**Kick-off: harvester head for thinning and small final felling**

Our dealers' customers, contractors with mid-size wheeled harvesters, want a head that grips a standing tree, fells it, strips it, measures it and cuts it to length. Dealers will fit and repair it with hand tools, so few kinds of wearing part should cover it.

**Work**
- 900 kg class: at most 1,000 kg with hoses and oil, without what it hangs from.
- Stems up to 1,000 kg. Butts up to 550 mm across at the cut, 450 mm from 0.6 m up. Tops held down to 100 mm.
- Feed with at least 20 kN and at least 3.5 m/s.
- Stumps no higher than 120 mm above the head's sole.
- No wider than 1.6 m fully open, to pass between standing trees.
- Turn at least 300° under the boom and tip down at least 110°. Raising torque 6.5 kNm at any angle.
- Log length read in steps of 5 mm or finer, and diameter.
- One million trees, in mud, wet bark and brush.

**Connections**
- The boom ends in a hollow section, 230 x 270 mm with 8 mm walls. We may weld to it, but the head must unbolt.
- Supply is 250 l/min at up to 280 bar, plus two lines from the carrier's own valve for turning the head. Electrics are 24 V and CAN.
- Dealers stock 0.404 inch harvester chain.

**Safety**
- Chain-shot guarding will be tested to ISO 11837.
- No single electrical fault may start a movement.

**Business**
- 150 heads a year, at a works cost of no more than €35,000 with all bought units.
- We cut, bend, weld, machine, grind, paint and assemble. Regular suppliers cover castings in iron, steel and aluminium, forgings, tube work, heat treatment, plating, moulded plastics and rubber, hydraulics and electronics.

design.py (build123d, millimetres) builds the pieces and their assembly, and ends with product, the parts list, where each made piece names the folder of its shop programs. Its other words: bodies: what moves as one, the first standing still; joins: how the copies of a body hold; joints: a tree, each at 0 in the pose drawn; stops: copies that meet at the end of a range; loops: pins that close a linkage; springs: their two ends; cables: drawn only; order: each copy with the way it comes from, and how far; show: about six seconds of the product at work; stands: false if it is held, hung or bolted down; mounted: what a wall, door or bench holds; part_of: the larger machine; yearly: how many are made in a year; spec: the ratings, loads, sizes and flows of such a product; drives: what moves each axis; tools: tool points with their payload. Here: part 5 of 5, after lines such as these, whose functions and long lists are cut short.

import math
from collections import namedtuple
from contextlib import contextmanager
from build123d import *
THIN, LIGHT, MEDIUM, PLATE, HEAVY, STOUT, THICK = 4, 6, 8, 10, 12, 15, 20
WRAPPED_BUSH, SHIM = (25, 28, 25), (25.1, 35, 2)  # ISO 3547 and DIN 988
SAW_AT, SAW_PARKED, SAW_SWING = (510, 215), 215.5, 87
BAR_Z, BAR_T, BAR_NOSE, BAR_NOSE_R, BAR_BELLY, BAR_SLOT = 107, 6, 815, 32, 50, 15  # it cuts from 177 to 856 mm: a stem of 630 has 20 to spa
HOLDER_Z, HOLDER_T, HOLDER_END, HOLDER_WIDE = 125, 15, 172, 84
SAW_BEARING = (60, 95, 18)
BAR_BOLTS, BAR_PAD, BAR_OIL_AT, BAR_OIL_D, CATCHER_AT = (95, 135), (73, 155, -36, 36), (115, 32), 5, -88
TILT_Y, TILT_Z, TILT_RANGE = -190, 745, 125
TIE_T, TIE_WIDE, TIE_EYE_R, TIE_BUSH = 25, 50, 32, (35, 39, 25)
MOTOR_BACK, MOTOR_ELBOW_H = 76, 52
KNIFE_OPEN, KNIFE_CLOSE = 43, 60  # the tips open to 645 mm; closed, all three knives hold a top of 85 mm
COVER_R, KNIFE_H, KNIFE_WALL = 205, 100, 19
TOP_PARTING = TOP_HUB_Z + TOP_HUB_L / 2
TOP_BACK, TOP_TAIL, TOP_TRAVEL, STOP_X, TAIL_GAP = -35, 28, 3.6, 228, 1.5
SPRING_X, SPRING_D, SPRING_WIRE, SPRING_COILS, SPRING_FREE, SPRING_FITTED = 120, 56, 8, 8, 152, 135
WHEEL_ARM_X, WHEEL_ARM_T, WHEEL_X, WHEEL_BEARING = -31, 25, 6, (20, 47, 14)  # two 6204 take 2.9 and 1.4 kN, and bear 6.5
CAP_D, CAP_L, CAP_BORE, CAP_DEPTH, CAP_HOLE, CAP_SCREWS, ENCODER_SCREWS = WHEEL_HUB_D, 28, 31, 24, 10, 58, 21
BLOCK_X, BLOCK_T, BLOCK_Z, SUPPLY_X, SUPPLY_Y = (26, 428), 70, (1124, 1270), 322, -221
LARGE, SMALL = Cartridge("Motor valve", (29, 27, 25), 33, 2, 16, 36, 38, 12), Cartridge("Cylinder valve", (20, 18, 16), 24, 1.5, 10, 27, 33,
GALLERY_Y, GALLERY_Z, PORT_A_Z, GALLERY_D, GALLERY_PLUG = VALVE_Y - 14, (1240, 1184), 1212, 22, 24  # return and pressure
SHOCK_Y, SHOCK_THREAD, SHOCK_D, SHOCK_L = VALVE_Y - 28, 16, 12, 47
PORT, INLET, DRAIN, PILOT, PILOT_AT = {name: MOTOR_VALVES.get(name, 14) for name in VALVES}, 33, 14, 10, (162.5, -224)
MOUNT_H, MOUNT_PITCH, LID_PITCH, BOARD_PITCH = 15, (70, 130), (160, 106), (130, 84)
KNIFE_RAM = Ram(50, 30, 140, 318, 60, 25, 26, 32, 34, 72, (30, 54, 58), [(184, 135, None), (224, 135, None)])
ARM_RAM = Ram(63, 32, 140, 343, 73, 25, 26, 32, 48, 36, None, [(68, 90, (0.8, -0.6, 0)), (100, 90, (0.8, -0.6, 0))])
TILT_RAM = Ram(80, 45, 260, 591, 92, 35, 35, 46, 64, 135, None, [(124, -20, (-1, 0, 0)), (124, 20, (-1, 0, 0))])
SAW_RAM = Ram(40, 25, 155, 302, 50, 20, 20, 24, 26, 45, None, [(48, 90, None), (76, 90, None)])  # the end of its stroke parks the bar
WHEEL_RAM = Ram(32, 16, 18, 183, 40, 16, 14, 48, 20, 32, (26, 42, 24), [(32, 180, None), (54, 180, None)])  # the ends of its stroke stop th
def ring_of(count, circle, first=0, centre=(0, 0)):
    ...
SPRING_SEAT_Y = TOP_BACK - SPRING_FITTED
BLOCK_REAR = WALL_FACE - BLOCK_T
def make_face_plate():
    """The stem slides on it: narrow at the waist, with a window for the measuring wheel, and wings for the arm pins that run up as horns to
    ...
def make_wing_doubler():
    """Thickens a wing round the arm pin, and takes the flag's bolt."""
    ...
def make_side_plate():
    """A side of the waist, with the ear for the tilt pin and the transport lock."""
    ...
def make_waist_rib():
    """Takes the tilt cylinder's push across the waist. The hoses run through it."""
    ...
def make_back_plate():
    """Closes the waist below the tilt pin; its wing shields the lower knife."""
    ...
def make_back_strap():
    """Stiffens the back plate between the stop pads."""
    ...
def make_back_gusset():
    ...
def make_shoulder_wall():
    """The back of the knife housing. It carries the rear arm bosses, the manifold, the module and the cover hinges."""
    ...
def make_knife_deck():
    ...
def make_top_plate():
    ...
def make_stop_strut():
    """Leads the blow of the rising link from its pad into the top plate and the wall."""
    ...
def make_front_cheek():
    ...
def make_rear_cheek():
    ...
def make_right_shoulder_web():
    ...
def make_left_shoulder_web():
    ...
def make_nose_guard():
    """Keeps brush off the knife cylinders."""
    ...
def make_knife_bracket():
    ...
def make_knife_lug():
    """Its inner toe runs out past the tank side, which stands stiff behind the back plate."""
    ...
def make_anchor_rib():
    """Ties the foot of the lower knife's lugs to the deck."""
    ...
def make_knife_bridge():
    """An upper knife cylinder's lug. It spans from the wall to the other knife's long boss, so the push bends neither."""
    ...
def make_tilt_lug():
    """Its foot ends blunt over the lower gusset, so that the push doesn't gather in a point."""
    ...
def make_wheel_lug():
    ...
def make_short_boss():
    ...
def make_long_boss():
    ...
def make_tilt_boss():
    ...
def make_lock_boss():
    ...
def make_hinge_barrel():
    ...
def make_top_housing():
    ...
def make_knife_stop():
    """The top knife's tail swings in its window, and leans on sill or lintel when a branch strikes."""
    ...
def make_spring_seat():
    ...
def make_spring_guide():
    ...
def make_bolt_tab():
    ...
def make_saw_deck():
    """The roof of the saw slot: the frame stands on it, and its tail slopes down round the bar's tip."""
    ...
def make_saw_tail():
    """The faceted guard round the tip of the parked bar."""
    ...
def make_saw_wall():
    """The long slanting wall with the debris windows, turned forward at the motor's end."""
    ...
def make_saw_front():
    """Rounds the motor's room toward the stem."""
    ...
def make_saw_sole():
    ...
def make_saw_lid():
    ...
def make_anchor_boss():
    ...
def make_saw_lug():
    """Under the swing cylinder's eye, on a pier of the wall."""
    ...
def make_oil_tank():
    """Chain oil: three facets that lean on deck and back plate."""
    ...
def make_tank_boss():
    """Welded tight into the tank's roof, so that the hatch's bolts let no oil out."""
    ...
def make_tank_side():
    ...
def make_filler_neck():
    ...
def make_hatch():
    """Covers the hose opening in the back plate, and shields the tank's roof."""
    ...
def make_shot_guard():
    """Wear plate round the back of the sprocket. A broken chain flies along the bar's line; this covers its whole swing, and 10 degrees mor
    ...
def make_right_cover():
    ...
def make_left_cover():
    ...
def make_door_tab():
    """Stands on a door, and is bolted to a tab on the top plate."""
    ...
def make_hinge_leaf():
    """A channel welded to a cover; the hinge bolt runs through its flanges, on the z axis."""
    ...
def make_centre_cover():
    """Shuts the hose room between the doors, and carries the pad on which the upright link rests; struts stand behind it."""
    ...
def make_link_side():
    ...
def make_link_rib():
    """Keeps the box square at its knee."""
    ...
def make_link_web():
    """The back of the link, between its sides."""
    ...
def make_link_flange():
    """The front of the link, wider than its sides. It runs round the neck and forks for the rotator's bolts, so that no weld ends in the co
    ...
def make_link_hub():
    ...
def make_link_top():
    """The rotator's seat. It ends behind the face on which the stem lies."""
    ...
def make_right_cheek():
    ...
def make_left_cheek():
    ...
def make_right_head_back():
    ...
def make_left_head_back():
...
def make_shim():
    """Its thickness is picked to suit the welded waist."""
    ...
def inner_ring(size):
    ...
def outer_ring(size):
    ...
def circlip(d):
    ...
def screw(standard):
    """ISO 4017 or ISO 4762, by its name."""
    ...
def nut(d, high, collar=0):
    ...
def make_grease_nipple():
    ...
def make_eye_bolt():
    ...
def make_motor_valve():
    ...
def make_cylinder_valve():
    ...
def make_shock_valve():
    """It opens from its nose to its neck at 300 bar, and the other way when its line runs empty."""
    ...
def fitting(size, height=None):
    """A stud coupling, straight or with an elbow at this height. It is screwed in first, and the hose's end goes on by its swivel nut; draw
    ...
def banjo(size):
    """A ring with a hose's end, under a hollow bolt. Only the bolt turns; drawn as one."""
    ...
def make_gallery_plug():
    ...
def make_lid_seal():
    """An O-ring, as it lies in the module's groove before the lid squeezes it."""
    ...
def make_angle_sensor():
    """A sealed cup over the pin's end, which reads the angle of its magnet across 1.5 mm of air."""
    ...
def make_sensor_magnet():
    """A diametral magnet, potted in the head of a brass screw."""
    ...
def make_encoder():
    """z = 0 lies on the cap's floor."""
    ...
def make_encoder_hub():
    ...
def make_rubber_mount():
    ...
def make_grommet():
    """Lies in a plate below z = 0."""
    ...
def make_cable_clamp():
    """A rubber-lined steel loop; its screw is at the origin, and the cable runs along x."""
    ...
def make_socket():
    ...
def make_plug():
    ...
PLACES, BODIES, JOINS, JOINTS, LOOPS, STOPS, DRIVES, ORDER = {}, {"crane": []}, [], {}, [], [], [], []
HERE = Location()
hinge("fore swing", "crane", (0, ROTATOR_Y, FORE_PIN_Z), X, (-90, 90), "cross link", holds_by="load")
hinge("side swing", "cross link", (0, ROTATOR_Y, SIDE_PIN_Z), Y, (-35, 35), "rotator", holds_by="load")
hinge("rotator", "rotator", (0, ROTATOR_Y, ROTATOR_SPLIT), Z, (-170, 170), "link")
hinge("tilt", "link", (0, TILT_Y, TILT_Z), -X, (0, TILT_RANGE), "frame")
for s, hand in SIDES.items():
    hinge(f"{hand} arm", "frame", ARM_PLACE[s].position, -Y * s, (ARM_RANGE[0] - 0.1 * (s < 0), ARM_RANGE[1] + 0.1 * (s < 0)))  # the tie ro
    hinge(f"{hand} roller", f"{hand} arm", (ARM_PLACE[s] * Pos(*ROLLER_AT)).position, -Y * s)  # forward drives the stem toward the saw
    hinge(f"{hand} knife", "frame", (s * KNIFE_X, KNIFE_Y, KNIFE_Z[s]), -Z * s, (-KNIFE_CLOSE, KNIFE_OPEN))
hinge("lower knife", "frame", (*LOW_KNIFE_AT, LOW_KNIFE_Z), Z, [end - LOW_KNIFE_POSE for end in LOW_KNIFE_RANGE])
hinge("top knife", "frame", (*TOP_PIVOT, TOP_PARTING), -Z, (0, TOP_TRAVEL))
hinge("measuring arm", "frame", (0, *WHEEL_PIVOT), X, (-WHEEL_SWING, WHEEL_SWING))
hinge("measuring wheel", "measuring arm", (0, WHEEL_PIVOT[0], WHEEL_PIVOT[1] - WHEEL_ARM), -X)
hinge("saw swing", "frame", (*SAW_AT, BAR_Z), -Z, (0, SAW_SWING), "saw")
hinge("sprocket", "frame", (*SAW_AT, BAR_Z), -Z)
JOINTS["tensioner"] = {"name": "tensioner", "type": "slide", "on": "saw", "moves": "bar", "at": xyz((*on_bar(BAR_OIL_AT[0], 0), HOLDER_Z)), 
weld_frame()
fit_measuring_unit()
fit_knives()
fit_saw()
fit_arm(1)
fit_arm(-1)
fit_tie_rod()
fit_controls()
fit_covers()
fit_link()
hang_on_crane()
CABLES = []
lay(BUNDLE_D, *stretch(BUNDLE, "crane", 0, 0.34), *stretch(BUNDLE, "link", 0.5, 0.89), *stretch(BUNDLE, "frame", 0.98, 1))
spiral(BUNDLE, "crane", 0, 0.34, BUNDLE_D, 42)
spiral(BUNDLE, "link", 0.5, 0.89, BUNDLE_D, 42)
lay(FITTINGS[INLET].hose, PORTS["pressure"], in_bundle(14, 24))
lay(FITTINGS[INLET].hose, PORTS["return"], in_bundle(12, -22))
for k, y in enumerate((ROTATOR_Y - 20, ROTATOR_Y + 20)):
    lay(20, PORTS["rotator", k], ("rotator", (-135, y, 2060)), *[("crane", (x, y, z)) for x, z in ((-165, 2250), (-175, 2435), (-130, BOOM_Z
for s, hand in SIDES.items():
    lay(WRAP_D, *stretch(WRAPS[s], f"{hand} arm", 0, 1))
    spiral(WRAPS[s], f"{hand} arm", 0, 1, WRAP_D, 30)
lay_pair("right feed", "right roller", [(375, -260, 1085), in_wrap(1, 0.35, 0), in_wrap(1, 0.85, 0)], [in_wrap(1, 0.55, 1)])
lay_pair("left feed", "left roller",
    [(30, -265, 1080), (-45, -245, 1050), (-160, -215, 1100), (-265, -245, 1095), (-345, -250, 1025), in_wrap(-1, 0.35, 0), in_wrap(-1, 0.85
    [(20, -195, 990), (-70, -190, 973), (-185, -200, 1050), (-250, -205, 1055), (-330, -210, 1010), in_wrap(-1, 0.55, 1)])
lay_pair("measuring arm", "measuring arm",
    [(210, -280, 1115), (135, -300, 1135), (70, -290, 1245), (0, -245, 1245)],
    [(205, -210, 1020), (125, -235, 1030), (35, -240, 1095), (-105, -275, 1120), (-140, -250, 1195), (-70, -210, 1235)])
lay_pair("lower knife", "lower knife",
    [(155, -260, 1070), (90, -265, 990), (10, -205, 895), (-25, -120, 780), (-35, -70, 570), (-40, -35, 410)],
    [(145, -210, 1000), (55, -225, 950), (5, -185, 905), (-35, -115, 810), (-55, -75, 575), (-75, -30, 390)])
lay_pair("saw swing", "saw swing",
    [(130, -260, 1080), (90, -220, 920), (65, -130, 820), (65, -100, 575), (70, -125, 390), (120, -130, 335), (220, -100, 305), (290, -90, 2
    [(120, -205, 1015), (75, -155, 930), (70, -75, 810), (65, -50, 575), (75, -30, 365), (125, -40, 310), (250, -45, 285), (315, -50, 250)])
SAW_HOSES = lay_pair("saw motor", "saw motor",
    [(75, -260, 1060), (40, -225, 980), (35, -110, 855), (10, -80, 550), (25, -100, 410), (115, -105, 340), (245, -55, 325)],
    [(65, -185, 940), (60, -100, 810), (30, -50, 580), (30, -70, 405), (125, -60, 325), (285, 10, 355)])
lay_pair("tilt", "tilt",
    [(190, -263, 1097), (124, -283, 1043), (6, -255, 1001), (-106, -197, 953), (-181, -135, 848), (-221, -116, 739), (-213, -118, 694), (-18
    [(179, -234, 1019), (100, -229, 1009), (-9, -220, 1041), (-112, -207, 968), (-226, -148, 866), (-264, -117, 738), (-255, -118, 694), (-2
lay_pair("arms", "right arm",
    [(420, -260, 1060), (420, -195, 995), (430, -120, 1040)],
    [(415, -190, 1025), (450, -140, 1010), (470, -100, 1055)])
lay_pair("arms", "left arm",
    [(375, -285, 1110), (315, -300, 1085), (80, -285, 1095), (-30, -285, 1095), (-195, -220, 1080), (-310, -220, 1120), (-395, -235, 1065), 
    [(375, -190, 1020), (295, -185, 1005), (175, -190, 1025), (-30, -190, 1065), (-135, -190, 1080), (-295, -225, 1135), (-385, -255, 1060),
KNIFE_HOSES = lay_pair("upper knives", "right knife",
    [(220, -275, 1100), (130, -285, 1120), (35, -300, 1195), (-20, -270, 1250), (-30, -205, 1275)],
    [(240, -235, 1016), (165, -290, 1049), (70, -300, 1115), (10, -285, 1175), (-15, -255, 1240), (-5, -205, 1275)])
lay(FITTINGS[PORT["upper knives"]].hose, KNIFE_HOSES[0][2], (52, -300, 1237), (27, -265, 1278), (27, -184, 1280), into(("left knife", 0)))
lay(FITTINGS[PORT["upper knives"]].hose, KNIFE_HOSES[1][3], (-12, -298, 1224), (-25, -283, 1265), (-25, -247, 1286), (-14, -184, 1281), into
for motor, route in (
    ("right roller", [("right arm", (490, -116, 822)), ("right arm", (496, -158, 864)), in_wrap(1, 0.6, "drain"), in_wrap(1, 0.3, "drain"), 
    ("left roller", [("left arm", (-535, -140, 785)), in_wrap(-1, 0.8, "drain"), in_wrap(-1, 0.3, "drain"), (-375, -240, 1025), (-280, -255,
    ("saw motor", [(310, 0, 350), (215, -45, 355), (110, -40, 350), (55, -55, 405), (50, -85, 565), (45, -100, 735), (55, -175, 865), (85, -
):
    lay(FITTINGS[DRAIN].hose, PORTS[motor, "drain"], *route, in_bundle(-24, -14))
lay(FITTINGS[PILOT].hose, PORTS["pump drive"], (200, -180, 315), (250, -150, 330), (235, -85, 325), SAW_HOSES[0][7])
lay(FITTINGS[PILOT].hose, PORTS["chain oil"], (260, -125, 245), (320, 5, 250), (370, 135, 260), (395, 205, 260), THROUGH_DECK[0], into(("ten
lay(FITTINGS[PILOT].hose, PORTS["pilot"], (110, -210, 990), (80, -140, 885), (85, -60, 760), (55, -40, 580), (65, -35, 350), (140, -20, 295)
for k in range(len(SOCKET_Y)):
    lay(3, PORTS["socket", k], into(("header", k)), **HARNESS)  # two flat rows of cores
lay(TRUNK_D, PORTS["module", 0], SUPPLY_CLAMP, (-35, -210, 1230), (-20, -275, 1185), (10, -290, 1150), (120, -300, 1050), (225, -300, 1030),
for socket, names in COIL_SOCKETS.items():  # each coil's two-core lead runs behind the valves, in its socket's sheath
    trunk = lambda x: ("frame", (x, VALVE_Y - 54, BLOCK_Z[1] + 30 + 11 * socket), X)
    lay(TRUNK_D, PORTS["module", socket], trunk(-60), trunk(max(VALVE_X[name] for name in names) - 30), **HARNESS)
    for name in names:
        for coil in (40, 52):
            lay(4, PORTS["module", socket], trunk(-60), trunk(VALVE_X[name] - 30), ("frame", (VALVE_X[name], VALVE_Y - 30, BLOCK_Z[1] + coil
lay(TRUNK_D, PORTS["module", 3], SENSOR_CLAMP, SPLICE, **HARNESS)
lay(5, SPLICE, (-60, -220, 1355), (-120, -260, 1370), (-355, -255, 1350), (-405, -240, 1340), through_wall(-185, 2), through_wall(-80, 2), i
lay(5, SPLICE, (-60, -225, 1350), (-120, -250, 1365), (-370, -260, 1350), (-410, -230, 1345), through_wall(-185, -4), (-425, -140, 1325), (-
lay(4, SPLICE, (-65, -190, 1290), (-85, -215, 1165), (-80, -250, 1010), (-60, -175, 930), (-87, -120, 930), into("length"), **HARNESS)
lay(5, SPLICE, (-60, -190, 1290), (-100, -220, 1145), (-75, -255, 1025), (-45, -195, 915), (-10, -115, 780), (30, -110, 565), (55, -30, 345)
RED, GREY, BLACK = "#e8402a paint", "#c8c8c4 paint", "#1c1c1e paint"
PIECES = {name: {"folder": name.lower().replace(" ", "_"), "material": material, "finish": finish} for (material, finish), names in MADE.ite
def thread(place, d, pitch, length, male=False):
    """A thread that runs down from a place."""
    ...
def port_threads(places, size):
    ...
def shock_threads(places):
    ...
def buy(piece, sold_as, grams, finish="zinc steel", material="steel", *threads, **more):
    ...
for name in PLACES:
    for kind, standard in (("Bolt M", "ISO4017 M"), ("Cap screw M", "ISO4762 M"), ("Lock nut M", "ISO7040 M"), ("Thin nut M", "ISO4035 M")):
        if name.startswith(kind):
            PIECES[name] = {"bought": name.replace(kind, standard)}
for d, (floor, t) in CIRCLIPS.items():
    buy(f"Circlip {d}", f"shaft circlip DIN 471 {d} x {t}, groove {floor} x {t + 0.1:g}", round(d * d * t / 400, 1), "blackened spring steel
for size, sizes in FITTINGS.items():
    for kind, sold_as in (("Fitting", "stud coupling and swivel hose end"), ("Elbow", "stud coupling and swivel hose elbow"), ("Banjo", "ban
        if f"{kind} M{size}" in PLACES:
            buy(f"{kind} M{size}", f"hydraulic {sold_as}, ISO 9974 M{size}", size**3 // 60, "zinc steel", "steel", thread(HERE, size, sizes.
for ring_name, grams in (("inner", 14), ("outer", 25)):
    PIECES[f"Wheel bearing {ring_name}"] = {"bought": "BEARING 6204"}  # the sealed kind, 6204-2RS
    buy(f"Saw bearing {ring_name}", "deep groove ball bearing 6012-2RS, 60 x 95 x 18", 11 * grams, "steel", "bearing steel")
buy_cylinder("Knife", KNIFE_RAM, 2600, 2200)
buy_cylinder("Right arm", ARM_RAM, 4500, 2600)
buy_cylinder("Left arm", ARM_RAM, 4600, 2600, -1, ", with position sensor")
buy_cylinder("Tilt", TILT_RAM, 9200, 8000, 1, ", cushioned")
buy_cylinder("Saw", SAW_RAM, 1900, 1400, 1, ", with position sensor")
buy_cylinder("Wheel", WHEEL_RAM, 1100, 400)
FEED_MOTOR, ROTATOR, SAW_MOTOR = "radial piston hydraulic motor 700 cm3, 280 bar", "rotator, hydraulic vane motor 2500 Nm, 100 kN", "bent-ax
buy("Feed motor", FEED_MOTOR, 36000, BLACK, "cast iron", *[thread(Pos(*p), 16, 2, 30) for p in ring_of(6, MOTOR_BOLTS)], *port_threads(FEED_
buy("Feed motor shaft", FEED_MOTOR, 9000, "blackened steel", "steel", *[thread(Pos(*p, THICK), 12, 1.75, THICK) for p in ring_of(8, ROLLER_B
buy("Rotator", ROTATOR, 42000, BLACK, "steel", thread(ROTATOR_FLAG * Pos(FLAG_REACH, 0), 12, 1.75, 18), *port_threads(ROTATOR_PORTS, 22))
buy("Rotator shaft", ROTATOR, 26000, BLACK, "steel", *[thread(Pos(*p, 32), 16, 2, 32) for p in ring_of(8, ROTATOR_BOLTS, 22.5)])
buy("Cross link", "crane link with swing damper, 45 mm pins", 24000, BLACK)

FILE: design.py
buy("Saw motor", SAW_MOTOR, 7650, BLACK, "cast iron", *port_threads(SAW_PORTS, PORT["saw motor"]), *port_threads([SAW_DRAIN], DRAIN), *shock_threads(SAW_SHOCKS))
buy("Saw motor shaft", SAW_MOTOR, 1100, "steel", "steel", thread(Pos(0, 0, SPROCKET_SEAT - 9), 8, 1.25, 20))
buy("Drive sprocket", "harvester rim sprocket 0.404 inch, 12 teeth, keyed 25 mm bore", 520, "blackened steel", "hardened steel")
buy("Guide bar", "harvester guide bar 80 cm, 2.0 mm gauge, 15 mm slot", 2900, "#d8b820 paint", "hardened steel")
buy("Saw chain", "harvester saw chain 0.404 inch, 2.0 mm gauge", 800, "steel", "hardened steel")
TENSIONER = "hydraulic chain tensioner slide, 18 mm, with reducing and check valve"
buy("Tensioner", TENSIONER, 950)
buy("Bar carriage", TENSIONER, 850, "blackened steel", "hardened steel", *[thread(Pos(x, 0, BAR_Z + BAR_T - HOLDER_Z - HOLDER_T + 24), 12, 1.75, 24) for x in BAR_BOLTS])
buy("Oil pump", "chain oil piston pump, hydraulically driven", 580, "zinc steel", "steel", thread(HERE, 16, 1.5, STOUT, True))
buy("Filler cap", "filler cap M36x2 with seal and air inlet valve", 70, "#f0dca0 plastic", "PA6", thread(HERE, 36, 2, 16, True))
for valve, kind, grams in ((LARGE, "proportional cartridge valve, 190 l/min", 1300), (SMALL, "pressure-controlling cartridge valve, B open to return at rest, 60 l/min", 800)):
    buy(valve.piece, f"4/3 {kind}, 280 bar, coils 24 V 19 W", grams, "black plastic", "steel", thread(HERE, valve.thread, valve.pitch, 11, True))
buy("Shock valve", "shock relief and anti-cavitation cartridge M16x1.5, 300 bar", 55, "zinc steel", "steel", thread(HERE, SHOCK_THREAD, 1.5, 11, True))
buy("Gallery plug", "taper screw plug DIN906 M24x1.5", 33, "zinc steel", "steel", thread(HERE, GALLERY_PLUG, 1.5, 12, True))
buy("Shim", "shim ring DIN 988 25 x 35 x 2", 7, "steel")
buy("Lid seal", "O-ring 160 x 2, NBR 70", 2, "black rubber", "rubber NBR")
buy("Stop pad", "rubber stop pad on a steel base", 140, "black rubber", "steel")
for name, sizes, grams in (("Wrapped bush", WRAPPED_BUSH, 23), ("Tie bush", TIE_BUSH, 44)):
    buy(name, "wrapped composite bush {} x {} x {}".format(*sizes), grams, "tin-plated steel", "mild steel strip with sintered bronze and PTFE lining")
buy("Grease nipple", "cone grease nipple M10x1", 6, "zinc steel", "zinc steel", thread(HERE, 10, 1, 5.5, True))
buy("Eye bolt", "lifting eye M12, 340 kg", 163, "zinc steel", "forged steel C15E", thread(HERE, 12, 1.75, 20, True))
buy("Angle sensor", "sealed Hall angle sensor 5 V", 260, "aluminium", "aluminium")
buy("Sensor magnet", "diametral magnet in a brass screw M8, for a Hall angle sensor", 12, "brass", "brass", thread(HERE, 8, 1.25, 12, True))
buy("Encoder", "hollow shaft encoder 30 mm, 5 V, 200 pulses", 25, "aluminium", "aluminium", *[thread(Pos(*p), 3, 0.5, 8) for p in ring_of(3, ENCODER_SCREWS)])
buy("Encoder hub", "hollow shaft encoder 30 mm, 5 V, 200 pulses", 10, "steel")
buy("Rubber mount", "rubber buffer mount 20 x 15 M6, stud 10 mm and tapped hole", 18, "black rubber", "steel", thread(HERE, 6, 1, 10, True), thread(Pos(0, 0, MOUNT_H), 6, 1, 8.5))
buy("Grommet", "rubber grommet, 26 hole, 10 plate, 18 bore", 6, "black rubber", "rubber NBR")
buy("Cable clamp", "rubber-lined cable clamp DIN 3016, 9 x 15, for M6", 8, "zinc steel", "steel")
buy("Socket", "sealed M16 socket, 24 pins, screw-in M20, 30 V 1 A", 31, "nickel", "brass, nickel plated", thread(HERE, 20, 1.5, 13, True), thread(Pos(0, 0, 4), 16, 0.75, 9))
buy("Plug", "moulded M16 plug, 24 pins, 30 V 1 A", 40, "black plastic", "PA6", thread(Pos(0, 0, 4), 16, 0.75, 9, True))


def placed(name, shape):
    return [place * shape for place in PLACES[name]]


if __name__ == "__main__":
    assembly = Compound(children=[
        *placed("Saw sole", make_saw_sole()),  # Saw sole
        *placed("Saw tail", make_saw_tail()),  # Saw tail
        *placed("Saw wall", make_saw_wall()),  # Saw wall
        *placed("Saw deck", make_saw_deck()),  # Saw deck
        *placed("Anchor boss", make_anchor_boss()),  # Anchor boss
        *placed("Pin keeper", make_pin_keeper()),  # Pin keeper
        *placed("Saw lug", make_saw_lug()),  # Saw lug
        *placed("Face plate", make_face_plate()),  # Face plate
        *placed("Side plate", make_side_plate()),  # Side plate
        *placed("Waist rib", make_waist_rib()),  # Waist rib
        *placed("Back plate", make_back_plate()),  # Back plate
        *placed("Short boss", make_short_boss()),  # Short boss
        *placed("Knife bracket", make_knife_bracket()),  # Knife bracket
        *placed("Back gusset", make_back_gusset()),  # Back gusset
        *placed("Knife lug", make_knife_lug()),  # Knife lug
        *placed("Anchor rib", make_anchor_rib()),  # Anchor rib
        *placed("Tank side", make_tank_side()),  # Tank side
        *placed("Oil tank", make_oil_tank()),  # Oil tank
        *placed("Filler neck", make_filler_neck()),  # Filler neck
        *placed("Tank boss", make_tank_boss()),  # Tank boss
        *placed("Tilt lug", make_tilt_lug()),  # Tilt lug
        *placed("Back strap", make_back_strap()),  # Back strap
        *placed("Tilt boss", make_tilt_boss()),  # Tilt boss
        *placed("Lock boss", make_lock_boss()),  # Lock boss
        *placed("Saw front", make_saw_front()),  # Saw front
        *placed("Bolt tab", make_bolt_tab()),  # Bolt tab
        *placed("Shoulder wall", make_shoulder_wall()),  # Shoulder wall
        *placed("Knife bridge", make_knife_bridge()),  # Knife bridge
        *placed("Wheel lug", make_wheel_lug()),  # Wheel lug
        *placed("Hinge barrel", make_hinge_barrel()),  # Hinge barrel
        *placed("Knife deck", make_knife_deck()),  # Knife deck
        *placed("Wing doubler", make_wing_doubler()),  # Wing doubler
        *placed("Long boss", make_long_boss()),  # Long boss
        *placed("Right shoulder web", make_right_shoulder_web()),  # Right shoulder web
        *placed("Left shoulder web", make_left_shoulder_web()),  # Left shoulder web
        *placed("Rear cheek", make_rear_cheek()),  # Rear cheek
        *placed("Front cheek", make_front_cheek()),  # Front cheek
        *placed("Nose guard", make_nose_guard()),  # Nose guard
        *placed("Top plate", make_top_plate()),  # Top plate
        *placed("Stop strut", make_stop_strut()),  # Stop strut
        *placed("Top housing", make_top_housing()),  # Top housing
        *placed("Knife stop", make_knife_stop()),  # Knife stop
        *placed("Spring seat", make_spring_seat()),  # Spring seat
        *placed("Spring guide", make_spring_guide()),  # Spring guide
        *placed("Bush", make_bush()),  # Bush
        *placed("Grommet", make_grommet()),  # Grommet
        *placed("Wheel arm", make_wheel_arm()),  # Wheel arm
        *placed("Wheel tube", make_wheel_tube()),  # Wheel tube
        *placed("Wheel hub", make_wheel_hub()),  # Wheel hub
        *placed("Wrapped bush", wrapped_bush(*WRAPPED_BUSH)),  # Wrapped bush
        *placed("Wheel bearing inner", inner_ring(WHEEL_BEARING)),  # Wheel bearing inner
        *placed("Wheel bearing outer", outer_ring(WHEEL_BEARING)),  # Wheel bearing outer
        *placed("Wheel shaft", make_wheel_shaft()),  # Wheel shaft
        *placed("Circlip 20", circlip(20)),  # Circlip 20
        *placed("Measuring wheel", make_measuring_wheel()),  # Measuring wheel
        *placed("Cap screw M8x20", screw("ISO4762 M8x20")),  # Cap screw M8x20
        *placed("Encoder cap", make_encoder_cap()),  # Encoder cap
        *placed("Encoder", make_encoder()),  # Encoder
        *placed("Encoder hub", make_encoder_hub()),  # Encoder hub

        *placed("Cap screw M3x10", screw("ISO4762 M3x10")),  # Cap screw M3x10
        *placed("Cap screw M4x35", screw("ISO4762 M4x35")),  # Cap screw M4x35
        *placed("Wheel arm pin", make_wheel_arm_pin()),  # Wheel arm pin
        *placed("Shim", make_shim()),  # Shim
        *placed("Circlip 25", circlip(25)),  # Circlip 25
        *placed("Wheel barrel", ram_barrel(WHEEL_RAM)),  # Wheel barrel
        *placed("Wheel rod", ram_rod(WHEEL_RAM)),  # Wheel rod
        *placed("Wheel anchor pin", make_wheel_anchor_pin()),  # Wheel anchor pin
        *placed("Circlip 16", circlip(16)),  # Circlip 16
        *placed("Wheel lever pin", make_wheel_lever_pin()),  # Wheel lever pin
        *placed("Knife barrel", ram_barrel(KNIFE_RAM)),  # Knife barrel
        *placed("Knife rod", ram_rod(KNIFE_RAM)),  # Knife rod
        *placed("Cylinder pin", make_cylinder_pin()),  # Cylinder pin
        *placed("Grease nipple", make_grease_nipple()),  # Grease nipple
        *placed("Right knife", make_right_knife()),  # Right knife
        *placed("Knife pin", make_knife_pin()),  # Knife pin
        *placed("Flag", make_flag()),  # Flag
        *placed("Bolt M12x20", screw("ISO4017 M12x20")),  # Bolt M12x20
        *placed("Left knife", make_left_knife()),  # Left knife
        *placed("Lower knife", make_lower_knife()),  # Lower knife
        *placed("Short pin", make_short_pin()),  # Short pin
        *placed("Top knife spring", make_top_knife_spring()),  # Top knife spring
        *placed("Top knife", make_top_knife()),  # Top knife
        *placed("Top knife pin", make_top_knife_pin()),  # Top knife pin
        *placed("Circlip 45", circlip(45)),  # Circlip 45
        *placed("Sensor magnet", make_sensor_magnet()),  # Sensor magnet
        *placed("Angle sensor", make_angle_sensor()),  # Angle sensor
        *placed("Cap screw M6x25", screw("ISO4762 M6x25")),  # Cap screw M6x25
        *placed("Shot guard", make_shot_guard()),  # Shot guard
        *placed("Saw barrel", ram_barrel(SAW_RAM)),  # Saw barrel
        *placed("Saw rod", ram_rod(SAW_RAM)),  # Saw rod
        *placed("Saw spindle", make_saw_spindle()),  # Saw spindle
        *placed("Bolt M10x25", screw("ISO4017 M10x25")),  # Bolt M10x25
        *placed("Saw hub", make_saw_hub()),  # Saw hub
        *placed("Saw bearing inner", inner_ring(SAW_BEARING)),  # Saw bearing inner
        *placed("Saw bearing outer", outer_ring(SAW_BEARING)),  # Saw bearing outer
        *placed("Circlip 60", circlip(60)),  # Circlip 60
        *placed("Bar holder", make_bar_holder()),  # Bar holder
        *placed("Lever post", make_lever_post()),  # Lever post
        *placed("Lever cheek", make_lever_cheek()),  # Lever cheek
        *placed("Tensioner", make_tensioner()),  # Tensioner
        *placed("Bar carriage", make_bar_carriage()),  # Bar carriage
        *placed("Cap screw M8x35", screw("ISO4762 M8x35")),  # Cap screw M8x35
        *placed("Chain catcher", make_chain_catcher()),  # Chain catcher
        *placed("Bolt M10x30", screw("ISO4017 M10x30")),  # Bolt M10x30
        *placed("Cap screw M8x30", screw("ISO4762 M8x30")),  # Cap screw M8x30
        *placed("Saw anchor pin", make_saw_anchor_pin()),  # Saw anchor pin
        *placed("Saw lever pin", make_saw_lever_pin()),  # Saw lever pin
        *placed("Saw motor", make_saw_motor()),  # Saw motor
        *placed("Saw motor shaft", make_saw_motor_shaft()),  # Saw motor shaft
        *placed("Shock valve", make_shock_valve()),  # Shock valve
        *placed("Bolt M12x30", screw("ISO4017 M12x30")),  # Bolt M12x30
        *placed("Fitting M27", fitting(27)),  # Fitting M27
        *placed("Banjo M14", banjo(14)),  # Banjo M14
        *placed("Drive sprocket", make_drive_sprocket()),  # Drive sprocket
        *placed("Bolt M8x20", screw("ISO4017 M8x20")),  # Bolt M8x20
        *placed("Guide bar", make_guide_bar()),  # Guide bar
        *placed("Bar clamp", make_bar_clamp()),  # Bar clamp
        *placed("Bar sleeve", make_bar_sleeve()),  # Bar sleeve
        *placed("Bolt M12x35", screw("ISO4017 M12x35")),  # Bolt M12x35
        *placed("Saw chain", make_saw_chain()),  # Saw chain
        *placed("Oil pump", make_oil_pump()),  # Oil pump
        *placed("Filler cap", make_filler_cap()),  # Filler cap
        *placed("Right arm", make_right_arm()),  # Right arm
        *placed("Tie lever", make_tie_lever()),  # Tie lever
        *placed("Feed motor", make_feed_motor()),  # Feed motor
        *placed("Feed motor shaft", make_feed_motor_shaft()),  # Feed motor shaft
        *placed("Cap screw M16x40", screw("ISO4762 M16x40")),  # Cap screw M16x40
        *placed("Elbow M22", fitting(22, MOTOR_ELBOW_H)),  # Elbow M22
        *placed("Motor cover", make_motor_cover()),  # Motor cover
        *placed("Bolt M10x16", screw("ISO4017 M10x16")),  # Bolt M10x16
        *placed("Arm pin", make_arm_pin()),  # Arm pin
        *placed("Right arm barrel", ram_barrel(ARM_RAM)),  # Right arm barrel
        *placed("Right arm rod", ram_rod(ARM_RAM)),  # Right arm rod
        *placed("Clevis pin", make_clevis_pin()),  # Clevis pin
        *placed("Arm guard", make_arm_guard()),  # Arm guard
        *placed("Bolt M8x12", screw("ISO4017 M8x12")),  # Bolt M8x12
        *placed("Drum", make_drum()),  # Drum
        *placed("Roller web", make_roller_web()),  # Roller web
        *placed("Roller rim", make_roller_rim()),  # Roller rim
        *placed("Tooth bar", make_tooth_bar()),  # Tooth bar
        *placed("Left arm", make_left_arm()),  # Left arm
        *placed("Left arm barrel", ram_barrel(ARM_RAM, -1)),  # Left arm barrel
        *placed("Left arm rod", ram_rod(ARM_RAM)),  # Left arm rod
        *placed("Tie rod", make_tie_rod()),  # Tie rod
        *placed("Tie bush", wrapped_bush(*TIE_BUSH)),  # Tie bush
        *placed("Tie pin", make_tie_pin()),  # Tie pin
        *placed("Circlip 35", circlip(35)),  # Circlip 35
        *placed("Manifold", make_manifold()),  # Manifold
        *placed("Gallery plug", make_gallery_plug()),  # Gallery plug
        *placed("Motor valve", make_motor_valve()),  # Motor valve
        *placed("Cylinder valve", make_cylinder_valve()),  # Cylinder valve
        *placed("Fitting M33", fitting(33)),  # Fitting M33
        *placed("Banjo M33", banjo(33)),  # Banjo M33
        *placed("Fitting M10", fitting(10)),  # Fitting M10
        *placed("Fitting M22", fitting(22)),  # Fitting M22
        *placed("Fitting M14", fitting(14)),  # Fitting M14
        *placed("Cap screw M10x80", screw("ISO4762 M10x80")),  # Cap screw M10x80
        *placed("Banjo M22", banjo(22)),  # Banjo M22
        *placed("Banjo M27", banjo(27)),  # Banjo M27
        *placed("Rubber mount", make_rubber_mount()),  # Rubber mount
        *placed("Module case", make_module_case()),  # Module case
        *placed("Cap screw M6x12", screw("ISO4762 M6x12")),  # Cap screw M6x12
        *placed("Head board", make_head_board()),  # Head board
        *placed("Cap screw M3x8", screw("ISO4762 M3x8")),  # Cap screw M3x8
        *placed("Socket", make_socket()),  # Socket
        *placed("Lid seal", make_lid_seal()),  # Lid seal
        *placed("Module lid", make_module_lid()),  # Module lid
        *placed("Cap screw M4x16", screw("ISO4762 M4x16")),  # Cap screw M4x16
        *placed("Plug", make_plug()),  # Plug
        *placed("Cable clamp", make_cable_clamp()),  # Cable clamp
        *placed("Saw lid", make_saw_lid()),  # Saw lid
        *placed("Hatch", make_hatch()),  # Hatch
        *placed("Stop pad", make_stop_pad()),  # Stop pad
        *placed("Right cover", make_right_cover()),  # Right cover
        *placed("Hinge leaf", make_hinge_leaf()),  # Hinge leaf
        *placed("Door tab", make_door_tab()),  # Door tab
        *placed("Bolt M12x120", screw("ISO4017 M12x120")),  # Bolt M12x120
        *placed("Lock nut M12", nut(12, 10.8, 3.6)),  # Lock nut M12
        *placed("Bolt M10x20", screw("ISO4017 M10x20")),  # Bolt M10x20
        *placed("Left cover", make_left_cover()),  # Left cover
        *placed("Centre cover", make_centre_cover()),  # Centre cover
        *placed("Link web", make_link_web()),  # Link web
        *placed("Link side", make_link_side()),  # Link side
        *placed("Link hub", make_link_hub()),  # Link hub
        *placed("Link rib", make_link_rib()),  # Link rib
        *placed("Link flange", make_link_flange()),  # Link flange
        *placed("Link top", make_link_top()),  # Link top
        *placed("Right head back", make_right_head_back()),  # Right head back
        *placed("Right cheek", make_right_cheek()),  # Right cheek
        *placed("Left head back", make_left_head_back()),  # Left head back
        *placed("Anchor lug", make_anchor_lug()),  # Anchor lug
        *placed("Left cheek", make_left_cheek()),  # Left cheek
        *placed("Hoop", make_hoop()),  # Hoop
        *placed("Hose guide", make_hose_guide()),  # Hose guide
        *placed("Tilt bush", make_tilt_bush()),  # Tilt bush
        *placed("Eye bolt", make_eye_bolt()),  # Eye bolt
        *placed("Thin nut M12", nut(12, 6)),  # Thin nut M12
        *placed("Rotator", make_rotator()),  # Rotator
        *placed("Rotator shaft", make_rotator_shaft()),  # Rotator shaft
        *placed("Bolt M16x45", screw("ISO4017 M16x45")),  # Bolt M16x45
        *placed("Tilt barrel", ram_barrel(TILT_RAM)),  # Tilt barrel
        *placed("Tilt rod", ram_rod(TILT_RAM)),  # Tilt rod
        *placed("Tilt head pin", make_tilt_head_pin()),  # Tilt head pin
        *placed("Tilt pin", make_tilt_pin()),  # Tilt pin
        *placed("Tilt foot pin", make_tilt_foot_pin()),  # Tilt foot pin
        *placed("Tilt guard", make_tilt_guard()),  # Tilt guard
        *placed("Lock pin", make_lock_pin()),  # Lock pin
        *placed("Cross link", make_cross_link()),  # Cross link
        *placed("Boom flange", make_boom_flange()),  # Boom flange
        *placed("Nose plate", make_nose_plate()),  # Nose plate
        *placed("Nose web", make_nose_web()),  # Nose web
        *placed("Boom end", make_boom_end()),  # Boom end
        *placed("Boom rail", make_boom_rail()),  # Boom rail
        *placed("Bolt M16x60", screw("ISO4017 M16x60")),  # Bolt M16x60
        *placed("Lock nut M16", nut(16, 14.8, 4.8)),  # Lock nut M16
    ])

product = {
    "name": "Forestry harvester head",
    "yearly": 150,
    "part_of": "forest harvester",
    "stands": False,
    "mounted": ["Boom end-1"],
    "pieces": PIECES,
    "bodies": BODIES,
    "joins": JOINS,
    "joints": list(JOINTS.values()),
    "loops": LOOPS,
    "drives": DRIVES,
    "stops": STOPS,
    "springs": [{"copy": "Top knife spring-1", "from": ["frame", [SPRING_X, SPRING_SEAT_Y, TOP_PARTING]], "to": ["top knife", [SPRING_X, TOP_BACK, TOP_PARTING]]}],
    "tools": [{"on": "Face plate-1", "at": [0, COVER_R, TILT_Z + 20], "payload_kg": 1000}],
    "cables": CABLES,
    "order": ORDER,
    "show": [
        {"move": {"rotator": -30, "right arm": 17, "right knife": KNIFE_OPEN, "left knife": KNIFE_OPEN}, "seconds": 1},
        {"move": {"right arm": -8, "right knife": -10, "left knife": -10, "lower knife": -58, "top knife": 2, "measuring arm": 6}, "seconds": 0.8},
        {"move": {"saw swing": SAW_SWING, "sprocket": 3600}, "seconds": 1},
        {"move": {"saw swing": 0, "sprocket": 5400, "tilt": 90, "rotator": 30}, "seconds": 1.4},
        {"move": {"right roller": 720, "left roller": 720, "measuring wheel": 1980}, "seconds": 1.2, "steady": True},
        {"move": {"saw swing": SAW_SWING, "sprocket": 9000}, "seconds": 0.8},
        {"move": {"saw swing": 0, "tilt": 0, "rotator": 0, "right arm": 0, "right knife": 0, "left knife": 0, "lower knife": 0, "top knife": 0, "measuring arm": 0}, "seconds": 1.4},
    ],
    # Mass: 900 kg for the head with its hoses and oil, and an estimate of 150 for rotator, cross link and the crane's nose.
    "spec": {
        "grams": 1050000,
        "volts": 24,
        "loads": [{"joint": "tilt", "newton_metres": 6500}, {"in": "Manifold-1", "bar": 280}],
        "flows": [{"of": "hydraulic oil", "bar": 280, "in": at, "out": [BLOCK_X[1] - 13, GALLERY_Y, z]} for at, z in zip(([SUPPLY_X, BLOCK_REAR - 5, GALLERY_Z[0]], [SUPPLY_X, SUPPLY_Y, BLOCK_Z[0] - 5]), GALLERY_Z)],
    },
}
